Farmers and spray contractors need to treat small, steep or wet plots that a tractor can't enter. They want a battery-powered hexacopter that carries spray liquid, ordered ready to fly from the maker's catalogue. One person fills it, flies it and changes batteries at the field's edge, wearing gloves.

It works in summer sun, light rain and its own spray mist. The pilot must see from a distance which way it faces. Liquid must not drip once spraying is switched off. Leftover liquid must drain out, and trapped dirt must be removable in the field. It stands on stubble between flights and travels under a low load cover.

| Need | Target or limit |
|---|---|
| Yearly volume | 80 |
| Spray liquid | 10 L (10 kg) |
| Size class, between opposite rotor axes | 1,680 mm |
| Height on the ground | 600 mm at most |
| Clearance under all but the landing gear, tank full | 100 mm at least |
| Take-off mass, tank full | 35 kg at most |
| Greatest lift | 1.7 times the full weight at least |
| Hover with a full tank, 20% charge left | 10 min at least |
| Spray rate | 2.5 L/min at least |
| Swath | 3 m at least |
| Landing with a full tank | 1 m/s sink, nothing stays bent |
| Battery change | 2 min, no tools, no liquid joint opened |

**Design reasoning**

Heights count from the arms' axis, 430 mm above the ground.

**1. Weight, thrust and landing set the loads.** My mass budget is 18.2 kg dry, so 28.2 kg full. Adding up the pieces gives more, an estimated 21.5 kg dry, so I size lift for 31.5 kg, or 309 N. At 1 m/s, 30 kg brings 15 J. A landing gear that gives an estimated 23 mm adds 2 × 15 / 0.023 = 1,300 N to the weight, which makes about 400 N on each of four legs.

**2. The size class sets the propeller.** Neighbouring rotors stand 840 mm apart. Bought 30 inch carbon-epoxy propellers (762 mm) leave 78 mm between discs; 32 inch ones would leave 27 mm, too little for flexing arms. Three turn each way, so their torques cancel.

**3. Direct drive at 44.4 V.** Hover takes 1.8 N m at 2,600 rpm for 50 N per rotor; full thrust takes 3.6 N m at 3,700 rpm for 102 N. An outrunner of 100 rpm/V, rated 3.4 N m and 5.7 N m at peak, does this without gears. Full thrust is therefore for short bursts only. At half the voltage, the 216 A of full thrust would become 432 A, beyond 250 A terminals. Lift passes from the bell through shaft, end screw and bearing to the base.

**4. Liquid below, battery inside.** A tank inside the hub would keep the mass central, but the room within the 286 mm belly opening, 130 mm high, holds only 8.4 L, and it would put liquid beside the electronics. So the tank hangs under the belly, and the 22 Ah pack slides into the hub between the rear arms. The tank's tail runs out behind the hub, where the filler can be reached. The price is balance: full, the centre of mass lies an estimated 17 mm behind the rotors' centre, and the rear rotors work harder.

**5. The skin keeps rain out; ribs carry the arms.** Two flat plates clamping six tubes would be simple, but the electronics would then need a second housing. One laminated moulding would need a mould as wide as the whole airframe. I bond a formed ASA hub to aluminium arm tubes. ASA roots alone would tilt each rotor by about 1° at full thrust (57 N m × 115 mm / (2,000 MPa × 183,000 mm⁴)). A 2.28 mm aluminium rib in each root takes the moment to the deck and belly ring instead.
- Rib at its window: 102 N × 590 mm / 1,120 mm³ = 54 MPa in plain bending, against a yield near 190.
- Rib glued into the slotted sleeve: 57.6 N m / 56.5 mm = 1,020 N over 254 mm², or 4 MPa on average, still to be tested in heat and fatigue.

Two front tubes are red, to show the heading.

**6. Legs that spring.** Each leg is a bent 14.3 × 0.9 mm steel tube, bolted inside a cross tube that joins left and right, so their moments cancel.
- Leg at the cross tube's mouth: 400 N × 192 mm / 119 mm³ = 645 MPa.
- Leg at its bolt hole: two thirds of that moment on 73 mm³, about 710 MPa.
- Cross tube: 400 N × 230 mm / 441 mm³ = 209 MPa at most.
- Skid: 400 N × 103 mm / 175 mm³ = 235 MPa.

A 7075 aluminium leg of this section is softer and would see only some 320 N, but that still makes about 570 MPa at the hole, over its yield of about 500. 42CrMo4 at 40 HRC yields near 1,100 MPa, which the leg's net section reaches at about 1.7 m/s. Cross tubes and skids can be 7075.

**7. Spray into the rotors' downwash.** A boom would add weight and something to snag. Two nozzles hang from the side arms instead, 1,470 mm apart, where the wash drives the droplets down and outward. Two tips of 1.6 L/min at 3 bar need 3.2 L/min; the diaphragm pump gives 3.5 at 4 bar. In each nozzle a spring presses a poppet shut with 4.7 N, so it opens near 0.7 bar, far above the tank's own head. A three-way tap feeds, shuts or drains, and the strainer's bowl unscrews by hand. Both 8 mm hoses run inside the arms.

**8. A dry bay, and short heavy leads.** Board, controller and radios stand on a hatch that closes the bay under the dome; a membrane lets the barometer breathe. The pack plugs into a sealed socket. Two 25 mm² leads run as a pair to the board, which feeds six 80 A fuses. Each arm holds a power pair and a throttle lead, with slack at both ends, to a potted controller under its motor. The compass sits at the back of the deck; full thrust still puts an estimated 10 µT on it, half the Earth's horizontal field, so it must move farther from the leads before release.

**Making 80 a year**
- Hub shells: vacuum-formed ASA, with wide root radii so that the sheet thins less there.
- Pods (480) and tees (640): injection moulded in ASA and glass-filled nylon, drafted.
- Tank: rotation-moulded HDPE, with spin-welded necks.
- Ribs, belly ring, plates and brackets: laser-cut 5052.
- Motor bases, bells and sleeves: turned 6061.
- Sockets, portal, door, tray and nozzle clamps: sintered PA12, as there are too few of each for a mould.
- Deck, hatch and frame: routed phenolic laminate.
- Bought: stators, magnets, bearings, controllers, propellers, pack, pump, tap, strainer, hoses.

**Assembly**
1. Bond belly ring, sockets, frame, portal, sleeves and ribs into the lower shell.
2. Bond the deck into the dome and close the hub. Add tubes and pods; rivets hold the motor axes upright while the glue cures.
3. Build the motors, pressing each bearing in by its outer ring, and lower them into the pods.
4. Screw up the loaded hatch, then fit the tray, main lugs and cross tubes.
5. Fit landing gear and nozzles, then tank and pump as one module.
6. Slide in the pack and shut the door. Fit caps and propellers last.

**Service.** A battery change opens only the door. Reaching the electronics means taking off tank, landing gear, cross tubes and tray. I accept that for a clear battery path. Arms are bonded, so a broken one is a workshop repair.

**Check against the brief**
- 80 a year: met; every process above suits it.
- 10 L: to be tested; an estimated 10.3 L leaves little air, and 1% of moulding scatter takes 0.3 L, so the tail must grow.
- 1,680 mm: met, 2 × 840.
- Height: met, 430 + 102 = 532 mm (limit 600).
- Clearance: met; 128 mm under the pump, about 122 mm once a full tank loads the legs (limit 100).
- Take-off mass: to be weighed; 28.2 kg budgeted, 31.5 kg estimated.
- Lift: met by calculation, (612 − 14) / 309 = 1.94 (limit 1.7); the front pair gives up 14 N for balance.
- Hover: to be tested; 0.8 × 22 Ah / 76 A = 13.9 min, somewhat less at 31.5 kg.
- Spray rate: met, 3.2 L/min by the tips' rating (limit 2.5).
- Swath: to be tested in flight.
- Landing: to be tested; at 31.5 kg the load is 3% higher, and on level ground the steel and aluminium tubes still stay below yield, except at the edge of the leg's bolt hole, where the stress about doubles: the leg needs a thicker wall there. One-skid landings must be worked out, and the glued joints need a drop test.
- Battery change: two hand screws and no liquid joint; the time is to be tested.
- Rain, mist and dripping: to be tested.
- Gloves, and heading seen from afar: to be tested.
- Summer sun: heat in pack and motors is still to be worked out.
- Draining: the tap empties the tank; a way to empty pump and hoses must be added.

design.py (build123d, millimetres) builds the pieces and their assembly, and ends with product, the parts list, where each made piece names the folder of its shop programs. Its other words: bodies: what moves as one, the first standing still; joins: how the copies of a body hold; joints: a tree, each at 0 in the pose drawn; holds_by: the pair that keeps a setting, or hand, or load; stops: copies that meet at the end of a range; springs: their two ends; cables: drawn only; order: each copy with the way it comes from, and how far; show: about six seconds of the product at work; carries: the load of its use; yearly: how many are made in a year; spec: the ratings, loads, sizes and flows of such a product; drives: what moves each axis; tools: tool points with their payload; balances: it walks, flies, swims or balances. Part 1 of 3:

FILE: design.py
"""Six-rotor crop sprayer, 10 litres. Heights count from the arms' axis; the nose points to -y."""
import functools
import math

from build123d import *


# Layout
ROTOR_ANGLES = (240, 180, 120, 60, 0, 300)  # rotors 1 to 6; the odd ones turn anticlockwise
NOZZLE_ROTORS, FRONT_ROTORS = (2, 5), (1, 6)
ARMS = len(ROTOR_ANGLES)
REACH = 840
ARM_Z = 430
BOND = 0.15  # glue line
PRESS, HARD_PRESS, PIN_PRESS = 0.03, 0.08, 0.1  # interference on the diameter; the last is over the corners of square pins, which cut into a hole's plating
CLEAR = {3: 3.4, 4: 4.5, 5: 5.5, 6: 6.6, 8: 9}  # clearance holes, ISO 273
PITCH = {3: 0.5, 4: 0.7, 5: 0.8, 6: 1, 8: 1.25}
M8_WASHER, THICK_WASHER = (16, 8.4, 1.6), (15, 5.3, 2)  # ISO 7089, DIN 7349
G14 = (13.16, 1.337)  # pipe thread G1/4, ISO 228: diameter, pitch
THIN_SHEET, SHEET, PLATE = 1.52, 2.28, 3.04

HUB = [(0, 102, 0), (70, 97, -8), (135, 82, -21), (184, 52, -45), (207, 0, -90), (195, -40, -122), (163, -76, -139), (90, -114, -163), (0, -126, -180)]  # radius, height, heading
HUB_R = max(row[0] for row in HUB)
WALL = 2  # the mean, from 3 mm sheet; the arm roots draw to 1.7 and are faired with filler
ROOT_BLEND = 120
STUB_START, STUB_END = 100, 335
BELLY_Z = -76
SEAM = BOND / 2  # each trimmed rim stands back for the glue
PORT_Z = -61  # ports in the lower flank
HOSE_PORT_ANGLES, LEAD_PORT_ANGLE = (52, 128), 12
HOSE_GROMMET, LEAD_GROMMET = (12, 8, 16), (20, 15, 25)  # hole, bore, flange
GROMMET_LIP = 2

LAMINATE, THIN_LAMINATE = 3, 2
FRAME_BORE, FRAME_R, FRAME_GAP = 372, 240, 2
FRAME_ANGLES = (120, 180, 240, 300, 0)  # the portal takes the sixth place
DECK_Z, DECK_BORE, DECK_PORT_R = 54.5, 212, 143
LOOM_TURNS = (-10, 4, 4, -4, -4, 10)  # degrees by which each arm's leads pass beside its rib
SPRAY_PORT_ANGLE, DECK_SEAT_D = 32, 28
HATCH_D, HATCH_SCREW_R, HATCH_SCREWS = 248, 115, 12
BAY_VENT, VENT_PATCH = (-80, 40), (12, 0.3)  # the barometer breathes through it
GASKET_T, GASKET_SET = 2, 1.4
DECK_NUT_D, DECK_NUT_FLANGE, DECK_NUT_FLOOR = 7, (11, 1), 2.6
HATCH_Z = DECK_Z - GASKET_SET - THIN_LAMINATE
RING_D, RING_BORE = 325, 286
RING_Z = BELLY_Z - PLATE
RING_EAR_W, RING_EAR_BLEND = 36, 8
CLINCH_M4, CLINCH_M5, CLINCH_H = (5.4, 7.9), (6.4, 8.7), (0.9, 2)  # shank, body
RIB_END, RIB_SLOT = 323, 2.381  # each rib takes its arm's moment from the root sleeve to deck and belly ring
RIB_SWEEP, RIB_BACK, RIB_BELLY = 124, (250, 35), (256, 42)  # the edges' radius; where each leaves the sleeve's line, and its angle
RIB_FOOT, RIB_HEAD, RIB_TAB, RIB_HEEL = (145, 158), (154, 172), 9, 7  # radii between which it meets ring and deck
RIB_CROTCH, RIB_CROTCH_R, RIB_WINDOW, RIB_WINDOW_X = 200, 25, (100, 32), 265

# Arms
ARM_D, ARM_WALL, ARM_END = 63.5, 0.9, 675
ARM_BORE = ARM_D - 2 * ARM_WALL
SLEEVE_IN, SLEEVE_OUT, SLEEVE_BORE, SLEEVE_MOUTH, SLEEVE_STEP = 60, 42, 53.9, 59, 3  # the hub end keeps the tube's own bore: the rib is glued to the thickness of its wall
SLEEVE_SLOT = SHEET + 2 * BOND
SLEEVE_HUB_D, SLEEVE_ARM_D = ARM_D - 2 * WALL - 2 * BOND, ARM_BORE - 2 * BOND
WIRE_Z, HOSE_Z, BESIDE_RIB = 10, -14, 10  # ways along each arm
RIVET_AT, RIVET_HOLE = 22, 3.3  # a rivet under each end of the tube sets the motor's axis upright
RIVET_D, RIVET_GRIP, RIVET_HEAD, RIVET_BULB = 3.2, 2.35, (6.7, 1.3), 4.6
LEAD_IN = 0.5

# Pods
POD_R, POD_BELT = 66, (160, 10)  # the barrel below its widest line: radius of curvature, angle
POD_SHOULDER = (360, 6)  # and above it: flatter, so that the mould's core draws
POD_LIP, POD_HEEL, POD_WALL, NECK_BLEND = 1.4, 18, 2, 3
NECK, NECK_END = REACH - ARM_END, 40
DRAFT = 0.55
SPIGOT_LENGTH, SPIGOT_LIP = 40, 1.1
BOSS_D, BOSS_R, BOSS_RIB, BOSS_CORE = 10, 50, 1.4, 5.4
VENT, VENT_R, VENTS = (22, 6), 26, 8  # cooling slots and drain in the floor
NECK_PORT_D = 14  # hose outlet or drain
M4_INSERT, M5_INSERT, INSERT_ROOM = (5, 6), (6, 8), 3  # diameter, length

# Motors, 8318 outrunner, 100 rpm/V; heights from the base's underside
MOTOR_Z = 6
PLATE_R, PLATE_ARM, PLATE_BORE, PHASE_X, PHASE_GROMMET = 43, 12, 20, 33.5, (12, 8, 16)
BASE_D, BASE_T, BASE_PCD = 50, 7, 40
COLLAR_D, STATOR_BORE, TOWER_H = 33, 30, 33
STATOR_SEAT_TOP, TOWER_RELIEF = 24, 0.2  # the stator grips between the bearings only
BEARING = (12, 24, 6)  # 6901
BEARING_SEAT = BEARING[1] - 0.01  # M7
BEARING_SPLIT, SHOULDER_BORE, LOWER_BEARING_Z = 15.8, 21.5, 3
STATOR_D, STATOR_Z, STACK, SLOTS, POLES = 83, 12, 18, 36, 42
TOOTH, TOOTH_ROOT, TOOTH_TIP, COIL_W, COIL_END = 2.2, 27, (1.2, 5.6), 4.6, 3.5
YOKE_D, YOKE_BORE, YOKE_Z, AIR_GAP, MAGNET_W = 92, 88, 10, 0.5, 5
BELL_Z, BELL_SPIGOT, BELL_RIM, BELL_BOSS_D, SEAT_D, MOTOR_H = 35, 3, 1.5, 15.5, 48, 44
WINDOW_R, WINDOW_W, WINDOW_ARC, WINDOWS = 33, 16, 22, 6
SHAFT_D, SHAFT_END, SHAFT_CHAMFER, SHAFT_HEAD, SPIGOT_D, SPIGOT_H = BEARING[0] - 0.01, 3.3, 0.3, (16, 3), 10, 5.3  # journal g5: it slides through the bearings
GROOVE_D, GROOVE_W = 11.5, 1.1  # relief for the grinding wheel
SHAFT_TAP, SHAFT_DRILL = 12, (4.2, 16)  # the end screw clamps both inner rings and their spacer to the bell
BEARING_SPACER = (15.5, 12.1, TOWER_H - LOWER_BEARING_Z - 2 * BEARING[2])
ESC, ESC_FOOT, ESC_EAR, ESC_SPAN = (36, 54, 16), 3, 5, 64

# Propellers: carbon-epoxy, 30 x 10.5 inch
CAP_T, CAP_CROWN, CAP_EDGE, CAP_SKIRT = 0.91, (160, 12.5), (4, 71.5), 3  # arcs: radius, angle
PROP_HUB_D, PROP_HUB_H, PROP_PCD, PROP_BORE, PILOT_D = 48, 4.4, 30, 10.05, 10.2
BLADE = [  # station, chord, pitch angle, thickness, edge, camber, sweep
    (6, 38, 0, 3.6, 3.2, 0, 0),
    (31, 36, 0, 3.8, 3.2, 0, 0),
    (56, 33, 4, 4.2, 3.2, 0, 1),
    (81, 39, 14, 4.3, 2.2, 0.8, 2),
    (106, 53, 18, 4.3, 1.4, 1.6, 3),
    (131, 62, 18, 4.3, 1, 2.2, 4),
    (156, 66, 16, 4.3, 1, 2.4, 5),
    (181, 66, 14, 4.2, 1, 2.4, 5),
    (206, 64, 12, 4.1, 1, 2.2, 6),
    (231, 61, 11, 3.9, 1, 2, 7),
    (256, 57, 10, 3.6, 1, 1.8, 8),
    (281, 52, 9, 3.3, 1, 1.6, 8),
    (306, 46, 8, 3, 1, 1.3, 8),
    (331, 38, 7.5, 2.6, 1, 1, 8),
    (356, 28, 7, 2.2, 1, 0.7, 7),
    (381, 15, 6.5, 1.7, 1, 0.3, 6),
]
AEROFOIL = [(0, 0, 0), (0.1, 0.7, 0.45), (0.3, 1, 0.95), (0.6, 0.75, 0.9), (1, 0, 0)]  # shares of chord, thickness and camber

# Landing at 1 m/s with 30 kg puts 400 N on a leg: 650 MPa in it, 200 in the cross tube, 240 in the skid. The legs yield at 1.7 m/s.
TUBE_D, TUBE_WALL, LEG_WALL = 14.287, 1.5, 0.9
TUBE_BORE = TUBE_D - 2 * TUBE_WALL
LEG_Y, LEG_Z, LEG_SPLAY, LEG_BEND = 90, -62, 23, 40
LEG_START, LEG_BOLT_X = 80, 127
CROSS_D, CROSS_WALL, CROSS_LENGTH = 19.05, 2.2, 300  # it joins a left and a right leg
TRACK, SKID_LENGTH, BRACE_RISE = 684, 554, 185
FOAM_D, FOAM_BORE, FOAM_LENGTH = 24, 14, 168
SKID_Z = FOAM_D / 2 - ARM_Z
PLUG_HEAD, PLUG_SHANK, PLUG_RIBS, PLUG_RIB = (20, 4), 12, 4, (1.2, 0.9)  # rib: height, width
TEE_D, TEE_BORE, TEE_CORE, TEE_RUN, TEE_BRANCH, TEE_STOP, TEE_DRAFT = 19, 14.4, 12, 36, 48, 10, 0.5
SOCKET_ANGLES, SOCKET_R, SOCKET_TOP, SOCKET_W, SOCKET_BORE, SOCKET_PAD, LEG_PORT_D = (25, 47), 143.5, -44, 27, 19.5, 4, 20
STRUT_ARC, STRUT_R = 10, 176  # from each socket up to the centre frame
KNEE_X = TRACK / 2 - (LEG_Z - SKID_Z) * math.tan(math.radians(LEG_SPLAY))

# Tank: 10 litres and air. Its outlines are rows of reach, height and heading
TANK_WALL, TANK_CORNER, TANK_TOP, TANK_BELT_Z, TANK_FLOOR = 3, 8, RING_Z - PLATE, -122, -240
TANK_BOWL = [(137, TANK_TOP, -76), (142, -98, -69), (148, TANK_BELT_Z, -90), (138, -161, -123)]
TANK_FRONT = [*TANK_BOWL, (105, -192, -151), (-20, TANK_FLOOR, -160)]
TANK_SIDE = [*TANK_BOWL, (120, -192, -127), (72, TANK_FLOOR, -141)]  # sump and tail
TANK_REAR = [(279, TANK_TOP, -80), (282, TANK_BELT_Z, -90), (236, -156, -152), (150, TANK_FLOOR, -120)]
TANK_SECTIONS = 22
TANK_BEADS, BEAD_W, BEAD_H = [(-50, 160), (50, 200), (180, 150)], 24, 4  # y and length; they stiffen the roof
FILLER_D, FILLER_PITCH, FILLER_Y, FILLER_BORE = 70, 6, 235, 50  # S70 x 6 closure in the roof, where the air leaves too
FILLER_CAP, CAP_VENT = (80, 18, 3), 2.5  # diameter, skirt, top
FILLER_NECK_H, NECK_WALL, NECK_PLAY = 20, 3, 0.4  # both necks are spin-welded on
BASKET, BASKET_RIM, BASKET_WALL = (42, 45), 60, 1  # diameter, depth
OUTLET_D, OUTLET_Y, OUTLET_H, OUTLET_BORE, OUTLET_FLANGE = 22, 100, 12, 16, (30, 2)
FRONT_HANGER, REAR_HANGER = (143, -52, 160), (140, 122, 162)  # on the right: the screw in the ring, and the way to the one in the tank
HANGER_SPAN, HANGER_W, HANGER_END, HANGER_SLOT = 38, 28, 10, (11, 7)  # the slots take up 1% of moulding scatter and the tank's growth in the sun
PUMP_HOLES = [(x, y) for x in (-28, 28) for y in (58, 126)]
INSERT_FLANGE = (9, 1)  # diameter, thickness; it lies flush with the tank's skin

# Battery: a cased 12S 22 Ah pack slides in through a door between the rear arms, and plugs in at its nose
PACK, PACK_EDGE, PACK_NOSE, PACK_Z = (124, 230, 93), 6, -150, -2  # PACK_Z is its middle
HANDLE, HANDLE_BAR = (96, 30, 20), 8
PACK_PLUG, PACK_PLUG_Z, PACK_PLUG_GRIP = (44, 18), 20, 10
TRAY_WALL, TRAY_PLAY, TRAY_END, TRAY_FRONT, TRAY_RAIL_Z, TRAY_HOOP, TRAY_WINDOW = 2.5, 0.5, 86, 4, -24, 14, (84, 190)
TRAY_HOOP_Y, TRAY_EYE_X, TRAY_EYE_W, TRAY_EYE_D = 56, 46, 20, 24
TRAY_FOOT, TRAY_SCREWS, TRAY_PAD, TRAY_FRONT_WINDOW = (44, 10), [(-13, -152), (13, -152)], 3, (90, 30)
MAIN_SOCKET, MAIN_FLANGE, MAIN_SCREW_SPAN = (52, 24, 21), (74, 3), 64
MAIN_Y = PACK_NOSE - TRAY_FRONT - TRAY_PAD
PORTAL_Y, PORTAL_T, PORTAL_WALL, PORTAL_PLAY, PORTAL_R, PORTAL_CUT_R = 158, 6, 5.5, 1.5, 180, 8  # PORTAL_R: where the shells are cut away
RECESS, RECESS_CORNER = (164, 106), 12
DOOR_T, DOOR_PLAY, DOOR_RIB, DOOR_SCREW_X, DOOR_POST, DOOR_STOP_D = 2.5, 0.5, (2, 8), 72, (11, 68), 9  # the posts bring the knobs clear of the recess
DOOR_KNOB, DOOR_SCREW_LENGTH, DOOR_PAD, DOOR_PAD_SET = (18, 8), 80, (20, 4), 3
DOOR_Y = PORTAL_Y + GASKET_SET
PUSHER = DOOR_Y - PACK_NOSE - PACK[1] - HANDLE[1] - DOOR_PAD_SET  # the door shuts only on a pack that is right home

# Tap, strainer, pump and hoses
PUMP_Y, PUMP_HEAD, PUMP_MOTOR, PUMP_FEET_SPAN, PUMP_FOOT_T = 230, (44, 52), (46, 92), 58, 4
BRACKET_W, BRACKET_Y, BRACKET_LIP, BRACKET_BORE = 84, (48, 269), 10, 44
SUCTION, DELIVERY = (12, 8.5), (8, 5.5)  # hoses: outside, bore
FITTING_FLATS, FITTING_THREAD = 20, 7
SUCTION_GRIP, DELIVERY_GRIP = 23, 18.5  # how deep the hoses go in
CARTRIDGE, CARTRIDGE_COLLAR, CARTRIDGE_GRIP, BARB = (12, 12), (15, 4), 14.5, (0.4, 2)
TAP_D, TAP_AXIS, TAP_REACH, TAP_PLUG, TAP_BORE, TAP_LEVER = 26, 24, 35, 19, 8, (30, 12, 7)  # lever aft: pump; to the left: shut; to the right: drain
STRAINER_H, STRAINER_AXIS, STRAINER_NECK, BOWL, BOWL_THREAD = 56, 24, 22, (30, 55), (24, 2, 10)  # thread: diameter, pitch, length
SENSOR_D, SENSOR_LENGTH, BRANCH_AXIS, BRANCH_REACH = 30, 32, 16, 25
PUMP_Z = TANK_FLOOR - OUTLET_H - TAP_AXIS
PUMP_DROP = TANK_FLOOR - THIN_SHEET - PUMP_Z
BRANCH_Y = PUMP_Y + PUMP_HEAD[1] / 2 + SENSOR_LENGTH

# Nozzles
NOZZLE_X = 735
CLAMP_W, CLAMP_R, CLAMP_BORE, CLAMP_GAP, CLAMP_BLEND = 44, 38, 66.2, 1.5, 3
EAR_END, EAR_T, CLAMP_BOLT_Y = 64, 6, 51
EAR_PAD_D = 18  # the halves close on their pads
CLAMP_BOSS_D, CLAMP_BOSS_Z, STEM_SOCKET = 26, -53, 18
LINER_T, LINER_GAP = 2, 30  # the gap, in degrees, lets the hose through
STEM_D, STEM_BORE, STEM_THREAD, STEM_PITCH, STEM_END = 19.05, 14.25, 18, 1.5, 12
RELIEF_W, RELIEF_DEPTH, THREAD_LEAD = 3, 1, 1  # at the ends of the male threads
BODY_TOP = -170
BODY_STEPS = [(46, 29), (60, 41), (80, 52)]  # diameter, depth of its lower end
BODY_H, BODY_EDGE, BODY_BEVEL = BODY_STEPS[-1][1], 1, 4
FITTING_DEPTH, SEAT_DEPTH, SEAT_BORE, SEAT_MOUTH = 18, 34, 8.6, 11.5  # inside the body
PORT_DEPTH = FITTING_DEPTH + CARTRIDGE[1]
CONE_D, CONE_TIP_D, CONE_H, CONE_THREAD, CONE_PITCH = 52, 10, 44, 30, 1.5
SEAL_T, SEAL_SET, SEAL_D = 1, 0.8, (28, 18)
CHAMBER_D, CONE_BORE, TIP_THREAD, TIP_DEPTH, TIP_HEAD, ORIFICE = 16, 5, 6, 12, (9, 10), 2
POPPET_H, POPPET_LIFT, POPPET_PLAY, POPPET_NOSE = 21, 3, 0.2, (13, 9)  # anti-drip valve, opens at 0.7 bar
POPPET_GROOVE, POPPET_HEAD = (7.1, 1.85), (8.2, 1)
POPPET_BORE, POPPET_FLOOR, POPPET_PORT = 9, 4, (3, 6.5)
POPPET_RING = (7, 1.5)
SPRING_D, SPRING_WIRE, SPRING_COILS, SPRING_FREE = 8, 0.7, 8, 27
SPRING_FITTED = POPPET_H + POPPET_LIFT - POPPET_FLOOR
SPIGOT_TOP = BODY_H - SEAT_DEPTH - SEAL_SET
CHAMBER_DEPTH = POPPET_H + POPPET_LIFT - SEAL_SET

# Avionics
BOARD_FLAT, BOARD_CORNER, BOARD_T, BOARD_HOLE = 70, 20, 2, 3.2
BOARD_WING, BOARD_WING_CORNER, BOARD_NOOK = (90, 22), 16, 3  # the wing's reach, and how far it runs on past each terminal
POSTS = [(x, y) for x in (-55, 55) for y in (-32, 32)]
SPACER_H, STANDOFF_H = 8, 20
BOARD_Z = HATCH_Z + THIN_LAMINATE + SPACER_H
BOARD_TOP = BOARD_Z + BOARD_T
SHELF_Z, SHELF, SHELF_CORNER, SHELF_SLOT, SHELF_SLOT_X = BOARD_TOP + STANDOFF_H, (124, 78), 7, (30, 8), 28
XT60, XT60_R, XT60_GRIP, XT60_DEPTH = (16, 15.6, 8.4), 54, 12, 8  # length, width, height
CONTROLLER, PAD_T = (60, 42, 14), 3
GPS, RECEIVER, POWER_MODULE = (46, 12), (22, 40, 9), (46, 22, 12)
RECEIVER_X, POWER_MODULE_Y = 49, -90
COMPASS, COMPASS_Y = (20, 20, 6), 140  # at the back of the deck, away from the main leads
BOARD_PLUGS = {"pump": (0, 58), "flow": (24, 33), "module": (-44, -35), "controller": (41, 12)}
TERMINAL_X, TERMINAL_Y, TERMINAL_D, TERMINAL_H, TERMINAL_TAP = 77, (-42, 30), 14, 17, 14  # both poles go down through the hatch on one side of the pack, so that the main current makes no loop round it
TERMINAL_PINS, TERMINAL_PIN_R, TERMINAL_PIN_D, TERMINAL_HOLE, TERMINAL_GROMMET = 12, 5.8, 1.5, 6.4, (18, 14, 22)
LUG_W, LUG_T, LUG_HOLE, LUG_END, LUG_BARREL = 14, 3, 6.4, 30, (10, 7, 14)  # barrel: outside, bore, length
LUG_TURNS = (0, 15)  # degrees outward from straight ahead
LUG_WASHER = (14, 6.4, 1.5)  # DIN 6796, pressed flat
PIN_R, PIN_SPAN, PIN_HOLE, SIGNAL_PIN_R, SIGNAL_PIN = 53.65, 7.2, 2.7, 57.3, (2, 1)  # XT60I pins
SMALL_PLUG, PUMP_PLUG_Z, SENSOR_PLUG = (10.2, 5.2, 10, 4), 13, 18  # width, height, grip, depth
XT30_LENGTH, XT30_SPAN, XT30_HOLE = 13, 5, 1.9

# Leads
POWER_WIRE, PHASE_WIRE, MAIN_WIRE, SIGNAL_WIRE, PUMP_LEAD, SMALL_LEAD, RIBBON = 4.4, 3.4, 10, 2.4, 3.4, 2, 1.2
ARM_LOOM = [(POWER_WIRE, "black", -1, PIN_SPAN / 2), (POWER_WIRE, "red", -1, -PIN_SPAN / 2), (SIGNAL_WIRE, "white", 2.5, 0)]  # diameter, colour, place in the bundle
SPRAY_LOOM = [(PUMP_LEAD, "black", -2.5, 0), (SIGNAL_WIRE, "black", 2.5, 0)]

UP = (Align.CENTER, Align.CENTER, Align.MIN)
DOWN = (Align.CENTER, Align.CENTER, Align.MAX)
OUTWARD = (Align.MIN, Align.CENTER)
FLIP = Rot(180, 0, 0)
ALONG_X = Rot(0, 90, 0) * Rot(0, 0, 90)  # z along x, y upward
ALONG_Y = Rot(-90, 0, 0)


def polar(radius, angle):
    return radius * math.cos(math.radians(angle)), radius * math.sin(math.radians(angle))


def meridian(rows, wall=0):
    """A smooth line through rows of radius, height and heading, lying wall inside them."""
    ways = [Vector(1, 0).rotate(Axis.Z, heading) for _, _, heading in rows]
    return Edge.make_spline([Vector(r, z) + way.rotate(Axis.Z, -90) * wall for (r, z, _), way in zip(rows, ways)], ways)


def reach_at(rows, z, wall=0):
    """An outline's reach at a height, and the angle by which its normal rises there."""
    line, low, high = meridian(rows, wall), 0, 1
    while high - low > 1e-6:
        middle = (low + high) / 2
        low, high = (middle, high) if (line @ middle).Y > z else (low, middle)
    return (line @ low).X, math.degrees(math.atan2((line % low).X, -(line % low).Y))


def hub_at(z, wall=0):
    return reach_at(HUB, z, wall)


def across(y, z=0):
    """An upright plane that faces forward, with its origin on the hub's middle plane."""
    return Plane((0, y, z), x_dir=(1, 0, 0), z_dir=(0, -1, 0))


def port(angle):
    """A place on the hub's lower flank, z pointing out."""
    radius, rise = hub_at(PORT_Z)
    return Rot(0, 0, angle) * Pos(radius, 0, PORT_Z) * Rot(0, 90 - rise, 0)


def section(*points):
    """A half section, of (diameter, height) corners, to revolve about z."""
    with BuildSketch(Plane.XZ) as sketch:
        Polygon(*[(d / 2, z) for d, z in points], align=None)
    return sketch.sketch


def bent_strip(corners, thickness):
    """The edge view of sheet along a middle line, bent at an inside radius of one thickness."""
    with BuildLine() as middle:
        FilletPolyline(corners, radius=1.5 * thickness)
    with BuildSketch() as sketch:
        trace(middle.line, thickness)
    return sketch.sketch


def ring(outside, bore, height):
    with BuildPart() as part:
        Cylinder(outside / 2, height, align=UP)
        Cylinder(bore / 2, height, align=UP, mode=Mode.SUBTRACT)
    return part.part


# Hub


@functools.cache
def hub_skin(wall, end=STUB_END):
    """The dome with its six blended arm roots, as a solid."""
    with BuildPart() as skin:
        with BuildSketch(Plane.XZ.rotated((0, 0, 180 / ARMS))):
            with BuildLine():
                line = meridian(HUB, wall)
                add(line)
                Line(line @ 1, line @ 0)
            make_face()
        revolve(axis=Axis.Z)
        with PolarLocations((STUB_START + end) / 2, ARMS):
            Cylinder(ARM_D / 2 - wall, end - STUB_START, rotation=(0, 90, 0))
        fillet(skin.edges(Select.NEW), ROOT_BLEND + wall)
    return skin.part


def hub_plan(wall, end):
    """The hub's outline at the seam."""
    with BuildSketch() as plan:
        Circle(HUB_R - wall)
        with PolarLocations(0, ARMS):
            Rectangle(end, ARM_D - 2 * wall, align=OUTWARD)
        roots = plan.vertices().filter_by(lambda v: Vector(v).length < HUB_R and abs(v.Y) > 1)
        fillet(roots, ROOT_BLEND + wall)
    return plan.sketch


def portal_cut():
    """What is trimmed off both shells for the battery's door, in plan."""
    with BuildSketch() as cut:
        Rectangle(RECESS[0], FRAME_R, align=(Align.CENTER, Align.MIN))
        Circle(PORTAL_R, mode=Mode.SUBTRACT)
        fillet(cut.vertices().group_by(Axis.Y)[0], PORTAL_CUT_R)
    return cut.sketch


def hub_half(keep):
    cut = portal_cut()
    with BuildPart() as shell:
        add(hub_skin(0, STUB_END - SEAM).split(Plane.XY.offset(SEAM if keep == Keep.TOP else -SEAM), keep))
        add(hub_skin(WALL, STUB_END + WALL).split(Plane.XY, keep), mode=Mode.SUBTRACT)
        extrude(cut, HUB_R, both=True, mode=Mode.SUBTRACT)
    return shell.part


def make_upper_shell():
    return hub_half(Keep.TOP)


def make_lower_shell():
    with BuildPart() as shell:
        add(hub_half(Keep.BOTTOM))
        split(bisect_by=Plane.XY.offset(BELLY_Z + SEAM))
        with Locations((0, -LEG_Y, LEG_Z), (0, LEG_Y, LEG_Z)):
            Cylinder(LEG_PORT_D / 2, 2 * HUB_R, rotation=(0, 90, 0), mode=Mode.SUBTRACT)
        for angles, grommet_size in ((HOSE_PORT_ANGLES, HOSE_GROMMET), ((LEAD_PORT_ANGLE,), LEAD_GROMMET)):
            with Locations(*map(port, angles)):
                Cylinder(grommet_size[0] / 2, 4 * WALL, mode=Mode.SUBTRACT)
    return shell.part


def make_centre_frame():
    """One of five segments, which straddle the seam and lap both shells between two arm roots."""
    with BuildPart() as frame:
        with BuildSketch():
            add(hub_plan(WALL + BOND, STUB_END))
            Polygon((0, 0), (STUB_END, 0), polar(STUB_END, 360 / ARMS), align=None, mode=Mode.INTERSECT)
            Circle(FRAME_R, mode=Mode.INTERSECT)
            Circle(FRAME_BORE / 2, mode=Mode.SUBTRACT)
            with PolarLocations(0, ARMS):
                Rectangle(STUB_END, SLEEVE_HUB_D + 2 * FRAME_GAP, align=OUTWARD, mode=Mode.SUBTRACT)
        extrude(amount=LAMINATE / 2, both=True)
    return frame.part


def rib_outline():
    """x runs along the arm and y upward. The edges lie in the sleeve's slots, and the tabs in deck and belly ring."""
    edge, under_deck = SLEEVE_HUB_D / 2, DECK_Z - BOND
    with BuildSketch() as outline:
        with BuildLine():
            back = JernArc((RIB_BACK[0], edge), (-1, 0), RIB_SWEEP, -RIB_BACK[1])
            belly = JernArc((RIB_BELLY[0], -edge), (-1, 0), RIB_SWEEP, RIB_BELLY[1])
            Polyline(back @ 0, (RIB_END, edge), (RIB_END, -edge), belly @ 0)
            Polyline(back @ 1, (RIB_HEAD[1], under_deck), (RIB_HEAD[0], under_deck), (RIB_HEAD[0], under_deck - RIB_HEEL), (RIB_CROTCH, 0),
                     (RIB_FOOT[0], BELLY_Z + RIB_HEEL), (RIB_FOOT[0], BELLY_Z), (RIB_FOOT[1], BELLY_Z), belly @ 1)
        make_face()
        fillet(outline.vertices().filter_by(lambda v: abs(v.Y) < 1), RIB_CROTCH_R)
        with Locations((sum(RIB_HEAD) / 2, DECK_Z), (sum(RIB_FOOT) / 2, BELLY_Z)):
            Rectangle(RIB_TAB, 2 * LAMINATE)
        with Locations((RIB_WINDOW_X, 0)):
            SlotOverall(*RIB_WINDOW, mode=Mode.SUBTRACT)
    return outline.sketch


def make_root_rib():
    outline = rib_outline()
    with BuildPart() as rib:
        extrude(outline, SHEET, dir=(0, 0, 1))
    return rib.part


DECK_R = hub_at(DECK_Z + LAMINATE, WALL + BOND)[0]
DECK_PORT_ANGLES = [angle + turn for angle, turn in zip(ROTOR_ANGLES, LOOM_TURNS)] + [SPRAY_PORT_ANGLE]
DECK_PORTS = [polar(DECK_PORT_R, angle) for angle in DECK_PORT_ANGLES]
HATCH_HOLES = [polar(HATCH_SCREW_R, (k + 0.5) * 360 / HATCH_SCREWS) for k in range(HATCH_SCREWS)]
DECK_LAND = 0.5
TERMINALS = [(TERMINAL_X, y) for y in TERMINAL_Y]  # plus, minus


def make_deck():
    """Its bevel is bonded into the dome; the sealed electronics bay lies above it."""
    with BuildPart() as deck:
        Cylinder(DECK_R + LAMINATE - DECK_LAND, LAMINATE, align=UP)
        chamfer(deck.edges().filter_by(GeomType.CIRCLE).sort_by(Axis.Z)[-1], LAMINATE - DECK_LAND)
        Hole(DECK_BORE / 2)
        with Locations(*[(x, y, LAMINATE) for x, y in DECK_PORTS]):
            CounterBoreHole(LEAD_GROMMET[0] / 2, DECK_SEAT_D / 2, LAMINATE - THIN_LAMINATE)
        with Locations(*HATCH_HOLES):
            Hole((DECK_NUT_D + 0.1) / 2)
        with BuildSketch(), PolarLocations(sum(RIB_HEAD) / 2, ARMS):
            SlotCenterToCenter(RIB_TAB, RIB_SLOT)
        extrude(amount=LAMINATE, mode=Mode.SUBTRACT)
    return deck.part


def make_hatch():
    with BuildPart() as hatch:
        with BuildSketch():
            Circle(HATCH_D / 2)
            with Locations(*HATCH_HOLES, BAY_VENT):
                Circle(CLEAR[4] / 2, mode=Mode.SUBTRACT)
            with Locations(*POSTS):
                Circle(CLEAR[3] / 2, mode=Mode.SUBTRACT)
            with Locations(*TERMINALS):
                Circle(TERMINAL_GROMMET[0] / 2, mode=Mode.SUBTRACT)
        extrude(amount=THIN_LAMINATE)
    return hatch.part


def make_vent_patch():
    with BuildPart() as patch:
        Cylinder(VENT_PATCH[0] / 2, VENT_PATCH[1], align=UP)
    return patch.part


def make_hatch_gasket():
    with BuildPart() as gasket:
        with BuildSketch():
            Circle(HATCH_D / 2)
            Circle(DECK_BORE / 2, mode=Mode.SUBTRACT)
            with Locations(*HATCH_HOLES):
                Circle(CLEAR[8] / 2, mode=Mode.SUBTRACT)
        extrude(amount=GASKET_T)
    return gasket.part


LEG_BOLTS = [(x, y) for x in (-LEG_BOLT_X, LEG_BOLT_X) for y in (-LEG_Y, LEG_Y)]
HANGERS = [Pos(side * x, y) * Rot(0, 0, 90 + side * (way - 90)) for x, y, way in (FRONT_HANGER, REAR_HANGER) for side in (1, -1)]
RING_NUTS = [(hanger.position.X, hanger.position.Y) for hanger in HANGERS]


def make_belly_ring():
    """It closes the lower shell's rim, ties the six ribs, and carries legs, battery tray and tank."""
    with BuildPart() as belly:
        with BuildSketch() as flat:
            Circle(RING_D / 2)
            for x, y in RING_NUTS[2:]:
                SlotCenterPoint((x / 2, y / 2), (x, y), RING_EAR_W)
            fillet(flat.vertices().filter_by(lambda v: abs(Vector(v).length - RING_D / 2) < 0.01 and v.Y > 1), RING_EAR_BLEND)
            Circle(RING_BORE / 2, mode=Mode.SUBTRACT)
            with PolarLocations(sum(RIB_FOOT) / 2, ARMS):
                Rectangle(RIB_TAB + 2 * BOND, SHEET + 2 * BOND, mode=Mode.SUBTRACT)
        extrude(amount=PLATE)
        with Locations(*RING_NUTS):
            Hole(CLINCH_M5[0] / 2)
        with Locations(*LEG_BOLTS, *TRAY_SCREWS):
            Hole(CLEAR[4] / 2)
    return belly.part


# Arms and pods


def make_root_sleeve():
    """The splice between rib, hub and arm tube; z = 0 is the shoulder that stops on the hub, and y points up."""
    with BuildPart() as sleeve:
        revolve(section((SLEEVE_BORE, -SLEEVE_IN), (SLEEVE_HUB_D - 2 * LEAD_IN, -SLEEVE_IN), (SLEEVE_HUB_D, LEAD_IN - SLEEVE_IN), (SLEEVE_HUB_D, 0), (SLEEVE_ARM_D, 0), (SLEEVE_ARM_D, SLEEVE_OUT - LEAD_IN),
                        (SLEEVE_ARM_D - 2 * LEAD_IN, SLEEVE_OUT), (SLEEVE_MOUTH, SLEEVE_OUT), (SLEEVE_MOUTH, SLEEVE_STEP), (SLEEVE_BORE, SLEEVE_STEP)), Axis.Z)
        with BuildSketch(Plane.XZ):
            SlotCenterPoint((0, -SLEEVE_IN), (0, RIB_END - STUB_END), SLEEVE_SLOT)
        extrude(amount=ARM_D, both=True, mode=Mode.SUBTRACT)
        with BuildSketch(Plane.XZ), Locations((0, RIVET_AT)):
            Circle(RIVET_HOLE / 2)
        extrude(amount=ARM_D, mode=Mode.SUBTRACT)
    return sleeve.part


TUBE_RIVETS = (RIVET_AT, ARM_END - STUB_END - RIVET_AT)


def make_arm_tube():
    with BuildPart() as tube:
        add(ring(ARM_D, ARM_BORE, ARM_END - STUB_END))
        with BuildSketch(Plane.XZ), Locations(*[(0, z) for z in TUBE_RIVETS]):
            Circle(RIVET_HOLE / 2)
        extrude(amount=ARM_D, mode=Mode.SUBTRACT)
    return tube.part


POD_TOP = POD_SHOULDER[0] * math.sin(math.radians(POD_SHOULDER[1]))
POD_MOUTH_R = POD_R - POD_SHOULDER[0] * (1 - math.cos(math.radians(POD_SHOULDER[1]))) - POD_LIP
BOSS_TOP = MOTOR_Z - PLATE
BOSSES = [polar(BOSS_R, angle) for angle in range(45, 360, 90)]
BASE_HOLES = [polar(BASE_PCD / 2, angle) for angle in range(45, 360, 90)]
PROP_HOLES = [polar(PROP_PCD / 2, angle) for angle in range(45, 360, 90)]


def drafted(radius, length):
    """A pin from z = 0 to -length; it narrows from radius, or widens if length is negative."""
    with BuildPart() as pin:
        revolve(section((0, 0), (2 * radius, 0), (2 * (radius - length * math.tan(math.radians(DRAFT))), -abs(length)), (0, -abs(length))), Axis.Z)
    return pin.part


def barrel(wall):
    with BuildPart() as solid:
        with BuildSketch(Plane.XZ):
            with BuildLine():
                shoulder = JernArc((POD_R - wall, 0), (0, 1), POD_SHOULDER[0] - wall, POD_SHOULDER[1])
                belt = JernArc((POD_R - wall, 0), (0, -1), POD_BELT[0] - wall, -POD_BELT[1])
                heel = JernArc(belt @ 1, belt % 1, POD_HEEL - wall, POD_BELT[1] - 90)
                Polyline(shoulder @ 1, (0, (shoulder @ 1).Y), (0, (heel @ 1).Y), heel @ 1)
            make_face()
        revolve(axis=Axis.Z)
    return solid.part


def pod_room():
    """The cup's drafted inside, from its mouth down."""
    with BuildPart() as room:
        add(barrel(POD_WALL))
        Cylinder(POD_R, POD_TOP, align=UP)
        with Locations((0, 0, POD_TOP)):
            add(drafted(POD_MOUTH_R, 2 * POD_R), mode=Mode.INTERSECT)
    return room.part


def neck_core():
    return Pos(-NECK - SPIGOT_LENGTH, 0, 0) * Rot(0, -90, 0) * drafted(SLEEVE_ARM_D / 2 - SPIGOT_LIP, NECK + SPIGOT_LENGTH - NECK_END)


def boss_cores():
    return [Pos(x, y, BOSS_TOP - M4_INSERT[1] - INSERT_ROOM) * drafted(BOSS_CORE / 2, -POD_R) for x, y in BOSSES]


def make_pod():
    """The motor's cup, with its neck toward -x."""
    with BuildPart() as bosses:
        with Locations(*[(x, y, BOSS_TOP) for x, y in BOSSES]):
            add(drafted(BOSS_D / 2, -POD_R))
        with BuildSketch(Plane.XY.offset(BOSS_TOP - 1)), PolarLocations(BOSS_R, 4, 45):
            Rectangle(POD_R - BOSS_R, BOSS_RIB, align=OUTWARD)
        extrude(amount=-POD_R, taper=-DRAFT)
    with BuildPart() as room:
        add(pod_room())
        add(bosses.part, mode=Mode.SUBTRACT)
    with BuildPart() as pod:
        add(barrel(0))
        with BuildSketch(Plane.YZ.offset(-NECK_END)):
            Circle(ARM_D / 2)
        extrude(amount=NECK_END - NECK)
        fillet(pod.edges(Select.NEW), NECK_BLEND)
        with BuildSketch(Plane.YZ.offset(-NECK)):
            Circle(SLEEVE_ARM_D / 2)
        extrude(amount=-SPIGOT_LENGTH)
        chamfer(pod.faces().sort_by(Axis.X)[0].edges(), LEAD_IN)
        add([room.part, neck_core(), *boss_cores()], mode=Mode.SUBTRACT)
        with BuildSketch():
            with PolarLocations(VENT_R, VENTS):
                SlotOverall(*VENT)
            with Locations((NOZZLE_X - REACH, 0)):
                Circle(NECK_PORT_D / 2)
            with Locations((-NECK - RIVET_AT, 0)):
                Circle(RIVET_HOLE / 2)
        extrude(amount=-POD_R, mode=Mode.SUBTRACT)
        with Locations(*BOSSES):
            Hole(M4_INSERT[0] / 2)
    return pod.part


# Motors

ESC_HOLES = [(0, side * ESC_SPAN / 2) for side in (-1, 1)]
ESC_SOCKET = Pos(ESC[0] / 2, 0, -ESC_FOOT - ESC[2] / 2) * ALONG_X


def make_motor_plate():
    with BuildPart() as plate:
        with BuildSketch() as flat:
            Circle(PLATE_R)
            for angle in (45, -45):
                SlotCenterToCenter(2 * BOSS_R, PLATE_ARM, rotation=angle)
            fillet(flat.vertices().filter_by(lambda v: abs(Vector(v).length - PLATE_R) < 0.01 and abs(v.Y) > 1), PLATE)
            Circle(PLATE_BORE / 2, mode=Mode.SUBTRACT)
            with Locations((-PHASE_X, 0), (PHASE_X, 0)):
                Circle(PHASE_GROMMET[0] / 2, mode=Mode.SUBTRACT)
        extrude(amount=PLATE)
        with Locations(*BOSSES, *BASE_HOLES):
            Hole(CLEAR[4] / 2)
        with Locations(*ESC_HOLES):
            Hole(3 / 2)
    return plate.part


def make_motor_base():
    """The stator is pressed onto its knurled tower."""
    seat, width = BEARING_SEAT, BEARING[2]
    tower, relieved, lower, upper, c = STATOR_BORE + PRESS, STATOR_BORE - TOWER_RELIEF, LOWER_BEARING_Z + width, TOWER_H - width, LEAD_IN
    with BuildPart() as base:
        revolve(section((seat + 2 * c, 0), (BASE_D - 2 * c, 0), (BASE_D, c), (BASE_D, BASE_T), (COLLAR_D, BASE_T), (COLLAR_D, STATOR_Z), (tower, STATOR_Z), (tower, STATOR_SEAT_TOP), (relieved, STATOR_SEAT_TOP + c),
                        (relieved, TOWER_H - c), (relieved - 2 * c, TOWER_H), (seat + 2 * c, TOWER_H), (seat, TOWER_H - c), (seat, upper), (SHOULDER_BORE, upper), (SHOULDER_BORE, lower), (seat, lower), (seat, c)), Axis.Z)
        with Locations(*BASE_HOLES):
            Hole(4 / 2)
    return base.part


def make_motor_shaft():
    """Its head holds the bell down, and its spigot centres the propeller; the ground journal runs out into a relief."""
    (head, head_h), (drill, depth) = SHAFT_HEAD, SHAFT_DRILL
    neck, top, c = MOTOR_H - head_h, MOTOR_H + SPIGOT_H, SHAFT_CHAMFER
    with BuildPart() as shaft:
        revolve(section((5, SHAFT_END), (SHAFT_D - 2 * c, SHAFT_END), (SHAFT_D, SHAFT_END + c), (SHAFT_D, neck), (head, neck), (head, MOTOR_H), (SPIGOT_D, MOTOR_H), (SPIGOT_D, top - LEAD_IN),
                        (SPIGOT_D - 2 * LEAD_IN, top), (0, top), (0, SHAFT_END + depth), (drill, SHAFT_END + depth), (drill, SHAFT_END + SHAFT_TAP), (5, SHAFT_END + SHAFT_TAP)), Axis.Z)
        with Locations((0, 0, neck - GROOVE_W)):
            add(ring(head, GROOVE_D, GROOVE_W), mode=Mode.SUBTRACT)
    return shaft.part


def make_bearing_spacer():
    return ring(*BEARING_SPACER)


def bell_window():
    with BuildSketch() as window:
        SlotArc(Edge.make_circle(WINDOW_R, start_angle=-WINDOW_ARC / 2, end_angle=WINDOW_ARC / 2), WINDOW_W)
    return window.sketch


def make_motor_bell():
    (head, head_h), window = SHAFT_HEAD, bell_window()
    bore, recess, spigot, rim = SHAFT_D - PRESS, head + 0.5, YOKE_BORE + HARD_PRESS, BELL_Z + BELL_SPIGOT
    with BuildPart() as bell:
        revolve(section((bore, TOWER_H), (BELL_BOSS_D, TOWER_H), (BELL_BOSS_D, BELL_Z), (spigot - 2 * LEAD_IN, BELL_Z), (spigot, BELL_Z + LEAD_IN), (spigot, rim), (YOKE_D, rim), (YOKE_D, rim + BELL_RIM),
                        (SEAT_D, MOTOR_H), (recess, MOTOR_H), (recess, MOTOR_H - head_h), (bore + 2 * LEAD_IN, MOTOR_H - head_h), (bore, MOTOR_H - head_h - LEAD_IN)), Axis.Z)
        with BuildSketch(), PolarLocations(0, WINDOWS):
            add(window)
        extrude(amount=MOTOR_H, mode=Mode.SUBTRACT)
        with Locations(*PROP_HOLES):
            Hole(4 / 2)
    return bell.part


def make_stator_core():
    with BuildPart() as core:
        with BuildSketch():
            Circle(TOOTH_ROOT)
            with PolarLocations(TOOTH_ROOT - 1, SLOTS):
                Rectangle(STATOR_D / 2 - TOOTH_ROOT, TOOTH, align=OUTWARD)
            with PolarLocations(STATOR_D / 2 - TOOTH_TIP[0], SLOTS):
                Rectangle(*TOOTH_TIP, align=OUTWARD)
            Circle(STATOR_BORE / 2, mode=Mode.SUBTRACT)
            with PolarLocations((STATOR_BORE / 2 + TOOTH_ROOT) / 2, 12):
                Circle(3, mode=Mode.SUBTRACT)
        extrude(amount=STACK)
    return core.part


def make_stator_windings():
    inner, outer = TOOTH_ROOT + 1, STATOR_D / 2 - TOOTH_TIP[0] - 0.5
    with BuildPart() as coil:
        with Locations(((inner + outer) / 2, 0, STACK / 2)):
            Box(outer - inner, COIL_W, STACK + 2 * COIL_END)
            chamfer(coil.edges().filter_by(Axis.X), 1.2)
            Box(outer - inner, TOOTH, STACK, mode=Mode.SUBTRACT)
    with BuildPart() as windings:
        with Locations((0, 0, -COIL_END - 0.5)):
            add(ring(2 * PHASE_X + 6, 2 * PHASE_X - 6, 1.5))
        with PolarLocations(0, SLOTS):
            add(coil.part)
    return windings.part


def make_magnet_ring():
    inner = STATOR_D / 2 + AIR_GAP
    with BuildPart() as rotor:
        add(ring(YOKE_D, YOKE_BORE, BELL_Z + BELL_SPIGOT - YOKE_Z))
        with Locations((0, 0, STATOR_Z - YOKE_Z - 1)), PolarLocations(inner, POLES):
            Box(YOKE_BORE / 2 - inner + 0.5, MAGNET_W, STACK + 2, align=(Align.MIN, Align.CENTER, Align.MIN))
    return rotor.part


def make_bearing_inner():
    return ring(BEARING_SPLIT, BEARING[0], BEARING[2])


def make_bearing_outer():
    return ring(BEARING[1], BEARING_SPLIT + 0.2, BEARING[2])


def make_speed_controller():
    """Potted, with a finned case; it hangs by two ears from z = 0, and its socket faces +x."""
    with BuildPart() as esc:
        with Locations((0, 0, -ESC_FOOT)):
            Box(*ESC, align=DOWN)
        fillet(esc.edges().filter_by(Axis.Z), 3)
        with Locations((0, 0, -ESC_FOOT - ESC[2])), GridLocations(0, 6, 1, 8):
            Box(ESC[0], 3, 3, align=UP, mode=Mode.SUBTRACT)
        with Locations(*ESC_HOLES):
            Box(12, 12, ESC_EAR, align=DOWN)
            Hole(CLEAR[3] / 2)
        extrude(ESC_SOCKET * keyed(XT60[1] - 2, XT60[2] - 2), -XT60_DEPTH, mode=Mode.SUBTRACT)
    return esc.part


# Propellers


def cap_line(lift=0):
    """The cap's inside from the axis to the rim, or the face that lies lift outside it."""
    with BuildLine() as line:
        seat = Line((0, -lift), (SEAT_D / 2, -lift))
        crown = JernArc(seat @ 1, seat % 1, CAP_CROWN[0] + lift, CAP_CROWN[1])
        edge = JernArc(crown @ 1, crown % 1, CAP_EDGE[0] + lift, CAP_EDGE[1])
        PolarLine(edge @ 1, CAP_SKIRT, direction=edge % 1)
    return line.wire()


def make_propeller_cap():
    """A rain cover that turns with the bell; built mouth up, as it is spun."""
    inside, outside = cap_line(), cap_line(CAP_T)
    with BuildPart() as cap:
        with BuildSketch(Plane.XZ):
            with BuildLine():
                add([inside, outside])
                Line(inside @ 0, outside @ 0)
                Line(inside @ 1, outside @ 1)
            make_face()
        revolve(axis=Axis.Z)
        Hole(PILOT_D / 2)
        with Locations(*PROP_HOLES):
            Hole(CLEAR[4] / 2)
    return cap.part


def blade_line(row, side, hand):
    """A blade's section from nose to trailing edge: side 1 is its back, -1 its face, 0 its camber line."""
    _, chord, pitch, thick, edge, camber, sweep = row
    points = []
    for along, full, arch in AEROFOIL:
        y = min(chord * (0.5 - along), (chord - abs(side) * edge) / 2)
        z = PROP_HUB_H / 2 + y * math.tan(math.radians(pitch)) + camber * arch + side * (edge + full * (thick - edge)) / 2
        points.append((hand * (y + sweep), z))
    return points


def propeller(hand):
    """Hand 1 turns anticlockwise from above, -1 clockwise."""
    with BuildPart() as prop:
        for row in BLADE:
            with BuildSketch(Plane.YZ.offset(row[0])):
                with BuildLine():
                    back, face = Spline(blade_line(row, 1, hand)), Spline(blade_line(row, -1, hand))
                    ThreePointArc(back @ 0, blade_line(row, 0, hand)[0], face @ 0)
                    Line(back @ 1, face @ 1)
                make_face()
        add(loft().rotate(Axis.Z, 180))
        Cylinder(PROP_HUB_D / 2, PROP_HUB_H, align=UP)
        Hole(PROP_BORE / 2)
        with Locations(*PROP_HOLES):
            Hole(CLEAR[4] / 2)
    return prop.part


def make_propeller_ccw():
    return propeller(1)


def make_propeller_cw():
    """The mirror image: three rotors of each hand cancel their torques"""
    return propeller(-1)


# Landing gear

FOOT = Pos(TRACK / 2, 0, SKID_Z) * Rot(0, -LEG_SPLAY, 0)  # on the skid's axis, z up the leg


def leg_line():
    with BuildLine() as line:
        FilletPolyline((LEG_START, 0, LEG_Z), (KNEE_X, 0, LEG_Z), (FOOT * Pos(0, 0, TEE_STOP)).position, radius=LEG_BEND)
    return line.wire()


def make_leg():
    with BuildPart() as leg:
        with BuildSketch(Plane.YZ.offset(LEG_START)), Locations((0, LEG_Z)):
            Circle(TUBE_D / 2)
            Circle(TUBE_D / 2 - LEG_WALL, mode=Mode.SUBTRACT)
        sweep(path=leg_line())
        with Locations((LEG_BOLT_X, 0, LEG_Z)):
            Cylinder(CLEAR[4] / 2, 2 * TUBE_D, mode=Mode.SUBTRACT)
    return leg.part


def make_cross_tube():
    """Two legs slide into it, and their moments cancel through it; z runs along it and y upward."""
    with BuildPart() as tube:
        with BuildSketch():
            Circle(CROSS_D / 2)
            Circle(CROSS_D / 2 - CROSS_WALL, mode=Mode.SUBTRACT)
        extrude(amount=CROSS_LENGTH / 2, both=True)
        with Locations((0, 0, -LEG_BOLT_X), (0, 0, LEG_BOLT_X)):
            Cylinder(CLEAR[4] / 2, 2 * CROSS_D, rotation=(90, 0, 0), mode=Mode.SUBTRACT)
    return tube.part


def make_skid():
    return ring(TUBE_D, TUBE_BORE, SKID_LENGTH)


BRACE_LENGTH = 2 * (LEG_Y - TEE_STOP)


def make_brace():
    return ring(TUBE_D, TUBE_BORE, BRACE_LENGTH)


def make_skid_sleeve():
    return ring(FOAM_D, FOAM_BORE, FOAM_LENGTH)


def make_skid_plug():
    """Its ribs are drawn as they lie bent in the tube"""
    with BuildPart() as plug:
        Cylinder(PLUG_HEAD[0] / 2, PLUG_HEAD[1], align=UP)
        fillet(plug.edges().filter_by(GeomType.CIRCLE).sort_by(Axis.Z)[-1], PLUG_HEAD[1] - 1)
        Cylinder(TUBE_BORE / 2 - PLUG_RIB[0], PLUG_SHANK, align=DOWN)
        with Locations(*[(0, 0, -PLUG_SHANK * (k + 0.7) / PLUG_RIBS) for k in range(PLUG_RIBS)]):
            Cylinder((TUBE_BORE + PRESS) / 2, PLUG_RIB[1])
    return plug.part


def tee_core(start, end, bore=TEE_BORE):
    """A drafted bore along z, tightest at start."""
    flare = 2 * (end - start) * math.tan(math.radians(TEE_DRAFT))
    with BuildPart() as core:
        revolve(section((0, start), (bore, start), (bore + flare, end), (0, end)), Axis.Z)
    return core.part


def tee_skin():
    with BuildPart() as skin:
        Cylinder(TEE_D / 2, TEE_RUN, rotation=(90, 0, 0))
        Cylinder((TEE_D - 0.4) / 2, TEE_BRANCH, align=UP)
    return skin.part


def make_tee():
    """Its run lies along y, its branch along z."""
    with BuildPart() as tee:
        add(tee_skin())
        add([tee_core(TEE_STOP, TEE_BRANCH), tee_core(0, TEE_STOP, TEE_CORE)], mode=Mode.SUBTRACT)
        with Locations(Rot(90, 0, 0), Rot(-90, 0, 0)):
            add(tee_core(0, TEE_RUN / 2), mode=Mode.SUBTRACT)
    return tee.part


def flank_block(inner, start, arc):
    """A sector between the shell's flank and an inner line of two (radius, height) points, from the top down."""
    (_, top), (_, bottom) = inner
    with BuildPart() as block:
        with BuildSketch(Plane.XZ.rotated((0, 0, start))):
            with BuildLine():
                flank = Spline([(hub_at(z, WALL + BOND)[0], z) for z in (bottom + (top - bottom) * k / 6 for k in range(7))])
                Polyline(flank @ 1, *inner, flank @ 0)
            make_face()
        revolve(axis=Axis.Z, revolution_arc=arc)
    return block.part

def make_leg_socket_a():
    """A hard point on the belly ring for the cross tube's end; pad and strut spread its load into shell and centre frame."""
    first, last = SOCKET_ANGLES
    with BuildPart() as socket:
        add(flank_block([(SOCKET_R, SOCKET_TOP), (SOCKET_R, BELLY_Z)], first, last - first))
        with Locations((0, LEG_Y)):
            Box(2 * HUB_R, SOCKET_W, 2 * HUB_R, mode=Mode.INTERSECT)
        add(flank_block([(hub_at(z, WALL + SOCKET_PAD)[0], z) for z in (SOCKET_TOP, BELLY_Z)], first, last - first))
        add(flank_block([(FRAME_BORE / 2, -LAMINATE / 2 - BOND), (STRUT_R, SOCKET_TOP)], first, STRUT_ARC))
        with BuildSketch(Plane.YZ), Locations((LEG_Y, LEG_Z)):
            Circle(SOCKET_BORE / 2)
        extrude(amount=HUB_R, mode=Mode.SUBTRACT)
        with Locations((LEG_BOLT_X, LEG_Y, SOCKET_TOP)):
            CounterBoreHole(CLEAR[4] / 2, M4_INSERT[0] / 2, M4_INSERT[1])
    return socket.part


def make_leg_socket_b():
    with BuildPart() as socket:
        add(mirror(make_leg_socket_a(), Plane.XZ, mode=Mode.PRIVATE))
    return socket.part


# Battery bay

DOOR_SCREWS = [(side * DOOR_SCREW_X, 0) for side in (-1, 1)]
MAIN_SCREWS = [(side * MAIN_SCREW_SPAN / 2, 0) for side in (-1, 1)]


def pack_section(play=0):
    with BuildSketch() as outline:
        RectangleRounded(PACK[0] + 2 * play, PACK[2] + 2 * play, PACK_EDGE + play)
    return outline.sketch


def recess_section(play=0):
    with BuildSketch() as outline:
        RectangleRounded(RECESS[0] + 2 * play, RECESS[1] + 2 * play, RECESS_CORNER + play)
    return outline.sketch


def make_battery_pack():
    """Its plug is at the nose; handle, switch and charge lamps face the door."""
    width, reach, height = HANDLE
    with BuildPart() as pack:
        with Locations((0, PACK_NOSE + PACK[1] / 2, PACK_Z)):
            Box(*PACK)
        fillet(pack.edges(), PACK_EDGE)
        with BuildSketch(Plane.XY.offset(PACK_Z)), Locations((0, PACK_NOSE + PACK[1])):
            RectangleRounded(width, 2 * reach, 1.5 * HANDLE_BAR)
            RectangleRounded(width - 2 * HANDLE_BAR, 2 * (reach - HANDLE_BAR), HANDLE_BAR / 2, mode=Mode.SUBTRACT)
        extrude(amount=height / 2, both=True)
        extrude(across(PACK_NOSE, PACK_PLUG_Z) * keyed(PACK_PLUG[0] + PRESS, PACK_PLUG[1] + PRESS), PACK_NOSE - MAIN_Y + PACK_PLUG_GRIP)
    return pack.part


def make_battery_tray():
    """Two rails and two hoops guide the pack onto its socket. The foot stands on the belly ring, and the rear cross tube runs through the eyes."""
    middle, floor, front = PACK_Z + TRAY_PLAY, PACK_Z - PACK[2] / 2 - TRAY_WALL, PACK_NOSE - TRAY_FRONT
    outside, inside = pack_section(TRAY_PLAY + TRAY_WALL), pack_section(TRAY_PLAY)
    with BuildPart() as tray:
        extrude(across(TRAY_END, middle) * outside, TRAY_END - front)
        extrude(across(TRAY_END, middle) * inside, TRAY_END - PACK_NOSE, mode=Mode.SUBTRACT)
        with BuildSketch(Plane.YZ):
            for start, end in ((PACK_NOSE + TRAY_HOOP, TRAY_HOOP_Y), (TRAY_HOOP_Y + TRAY_HOOP, HUB_R)):
                with Locations((start, TRAY_RAIL_Z)):
                    RectangleRounded(end - start, PACK[1], TRAY_HOOP, align=(Align.MIN, Align.MIN))
        extrude(amount=PACK[0], both=True, mode=Mode.SUBTRACT)
        with BuildSketch(Plane.XY.offset(floor)), Locations((0, PACK_NOSE + PACK[1] / 2)):
            RectangleRounded(*TRAY_WINDOW, TRAY_HOOP)
        extrude(amount=TRAY_WALL, mode=Mode.SUBTRACT)
        with BuildSketch(across(PACK_NOSE)):
            Polygon((-TRAY_FOOT[0] / 2, BELLY_Z), (TRAY_FOOT[0] / 2, BELLY_Z), (PACK[0] / 2 - PACK_EDGE, floor), (PACK_EDGE - PACK[0] / 2, floor), align=None)
        extrude(amount=TRAY_FRONT)
        with Locations((0, TRAY_SCREWS[0][1], BELLY_Z)):
            Box(*TRAY_FOOT, floor - BELLY_Z, align=UP)
        with BuildSketch(across(front, PACK_PLUG_Z)):
            RectangleRounded(MAIN_FLANGE[0] + 4, MAIN_SOCKET[1] + 4, 4)
        extrude(amount=TRAY_PAD)
        with BuildSketch(across(PACK_NOSE)):
            with Locations((0, PACK_PLUG_Z)):
                RectangleRounded(PACK_PLUG[0] + 4, PACK_PLUG[1] + 4, 2)
            with Locations((0, TRAY_RAIL_Z + PACK_EDGE)):
                RectangleRounded(*TRAY_FRONT_WINDOW, TRAY_HOOP)
            with Locations(*[(x, PACK_PLUG_Z) for x, _ in MAIN_SCREWS]):
                Circle(M4_INSERT[0] / 2)
        extrude(amount=TRAY_FRONT + TRAY_PAD, mode=Mode.SUBTRACT)
        with BuildSketch(Plane.YZ.offset(-TRAY_EYE_X), Plane.YZ.offset(TRAY_EYE_X)), Locations((LEG_Y, LEG_Z)):
            Circle(TRAY_EYE_D / 2)
            Rectangle(TRAY_EYE_D / 2, floor + TRAY_WALL - LEG_Z, align=(Align.MAX, Align.MIN))
        extrude(amount=TRAY_EYE_W / 2, both=True)
        with Locations((0, LEG_Y, LEG_Z)):
            Cylinder(SOCKET_BORE / 2, 2 * PACK[0], rotation=(0, 90, 0), mode=Mode.SUBTRACT)
        with Locations(*[(x, y, BELLY_Z) for x, y in TRAY_SCREWS]):
            Cylinder(M4_INSERT[0] / 2, M4_INSERT[1] + INSERT_ROOM, align=UP, mode=Mode.SUBTRACT)
    return tray.part


def make_main_socket():
    """Its face lies on z = 0. The contacts float in a sealing ring, and both leads are potted into one side"""
    with BuildPart() as socket:
        Box(*MAIN_SOCKET, align=UP)
        Box(MAIN_FLANGE[0], MAIN_SOCKET[1], MAIN_FLANGE[1], align=UP)
        extrude(keyed(*PACK_PLUG), PACK_PLUG_GRIP + 1, mode=Mode.SUBTRACT)
        with Locations(*MAIN_SCREWS):
            Hole(CLEAR[4] / 2)
    return socket.part


def make_portal():
    """The door's frame. Its hood is bonded to both shells and the deck, and closes the hub round the recess."""
    outside, recess, opening = recess_section(PORTAL_WALL), recess_section(), pack_section(PORTAL_PLAY)
    bosses = [across(PORTAL_Y, PACK_Z).location * Pos(x, y) for x, y in DOOR_SCREWS]
    with BuildPart() as portal:
        extrude(across(PORTAL_Y - PORTAL_T, PACK_Z) * outside, -HUB_R)
        chamfer(portal.faces().sort_by(Axis.Y)[0].edges(), PORTAL_T / 2)
        add(hub_skin(WALL + BOND), mode=Mode.INTERSECT)
        split(bisect_by=Plane.XY.offset(DECK_Z - BOND), keep=Keep.BOTTOM)
        with Locations(*bosses):
            Cylinder(M5_INSERT[0], M5_INSERT[1] + 2 * INSERT_ROOM, align=UP)
            Cylinder(M5_INSERT[0] / 2, M5_INSERT[1] + INSERT_ROOM, align=UP, mode=Mode.SUBTRACT)
        extrude(across(PORTAL_Y, PACK_Z) * recess, -HUB_R, mode=Mode.SUBTRACT)
        extrude(across(PORTAL_Y, PACK_Z) * opening, PORTAL_T, mode=Mode.SUBTRACT)
    return portal.part


def make_battery_door():
    """z = 0 is the gasket's face, and z points into the hub. The rim locates it, the stops limit the squeeze, and the pusher holds the pack home."""
    (rib, rib_h), (post, post_h) = DOOR_RIB, DOOR_POST
    plate, rim, inside = recess_section(-DOOR_PLAY), pack_section(PORTAL_PLAY - DOOR_PLAY), pack_section(PORTAL_PLAY - DOOR_PLAY - rib)
    with BuildPart() as door:
        extrude(rim, rib_h)
        extrude(inside, rib_h, mode=Mode.SUBTRACT)
        extrude(plate, -DOOR_T)
        Box(PACK[0], rib, rib_h, align=UP)
        Box(rib, PACK[2], rib_h, align=UP)
        Cylinder(DOOR_PAD[0] / 2, PUSHER, align=UP)
        with Locations((0, 0, PUSHER - DOOR_T)):
            Cylinder(DOOR_PAD[0] / 2 - rib, PUSHER, align=DOWN, mode=Mode.SUBTRACT)
        with Locations(*DOOR_SCREWS):
            Cylinder(DOOR_STOP_D / 2, GASKET_SET, align=UP)
            Cylinder(post / 2, DOOR_T + post_h, align=DOWN)
            Hole(CLEAR[5] / 2)
    return door.part


def make_door_gasket():
    outside, opening = recess_section(-DOOR_PLAY), pack_section(PORTAL_PLAY)
    with BuildPart() as gasket:
        with BuildSketch():
            add(outside)
            add(opening, mode=Mode.SUBTRACT)
            with Locations(*DOOR_SCREWS):
                Circle(DOOR_STOP_D / 2 + DOOR_PLAY, mode=Mode.SUBTRACT)
        extrude(amount=GASKET_T)
    return gasket.part


def make_door_pad():
    with BuildPart() as pad:
        Cylinder(DOOR_PAD[0] / 2, DOOR_PAD[1], align=UP)
    return pad.part


def make_door_screw():
    """Its ratchet and retainer are left undrawn"""
    knob, height = DOOR_KNOB
    with BuildPart() as thumb:
        Cylinder(knob / 2, height, align=UP)
        with PolarLocations(knob / 2, 24):
            Box(0.8, 0.8, height, rotation=(0, 0, 45), align=UP, mode=Mode.SUBTRACT)
        Cylinder(5 / 2, DOOR_SCREW_LENGTH, align=DOWN)
    return thumb.part


# Tank module

TANK_INSERTS = [hanger * Pos(HANGER_SPAN, 0, TANK_TOP) for hanger in HANGERS] + [Pos(x, y, TANK_FLOOR) * FLIP for x, y in PUMP_HOLES]


def tank_section(z, wall):
    """A half circle in front and half an ellipse behind."""
    front, side, rear = [reach_at(rows, z, wall)[0] for rows in (TANK_FRONT, TANK_SIDE, TANK_REAR)]
    with BuildSketch(Plane.XY.offset(z)) as outline:
        with BuildLine():
            CenterArc((0, side - front), side, 180, 180)
            EllipticalCenterArc((0, side - front), side, rear + front - side, arc_size=180)
        make_face()
    return outline.sketch
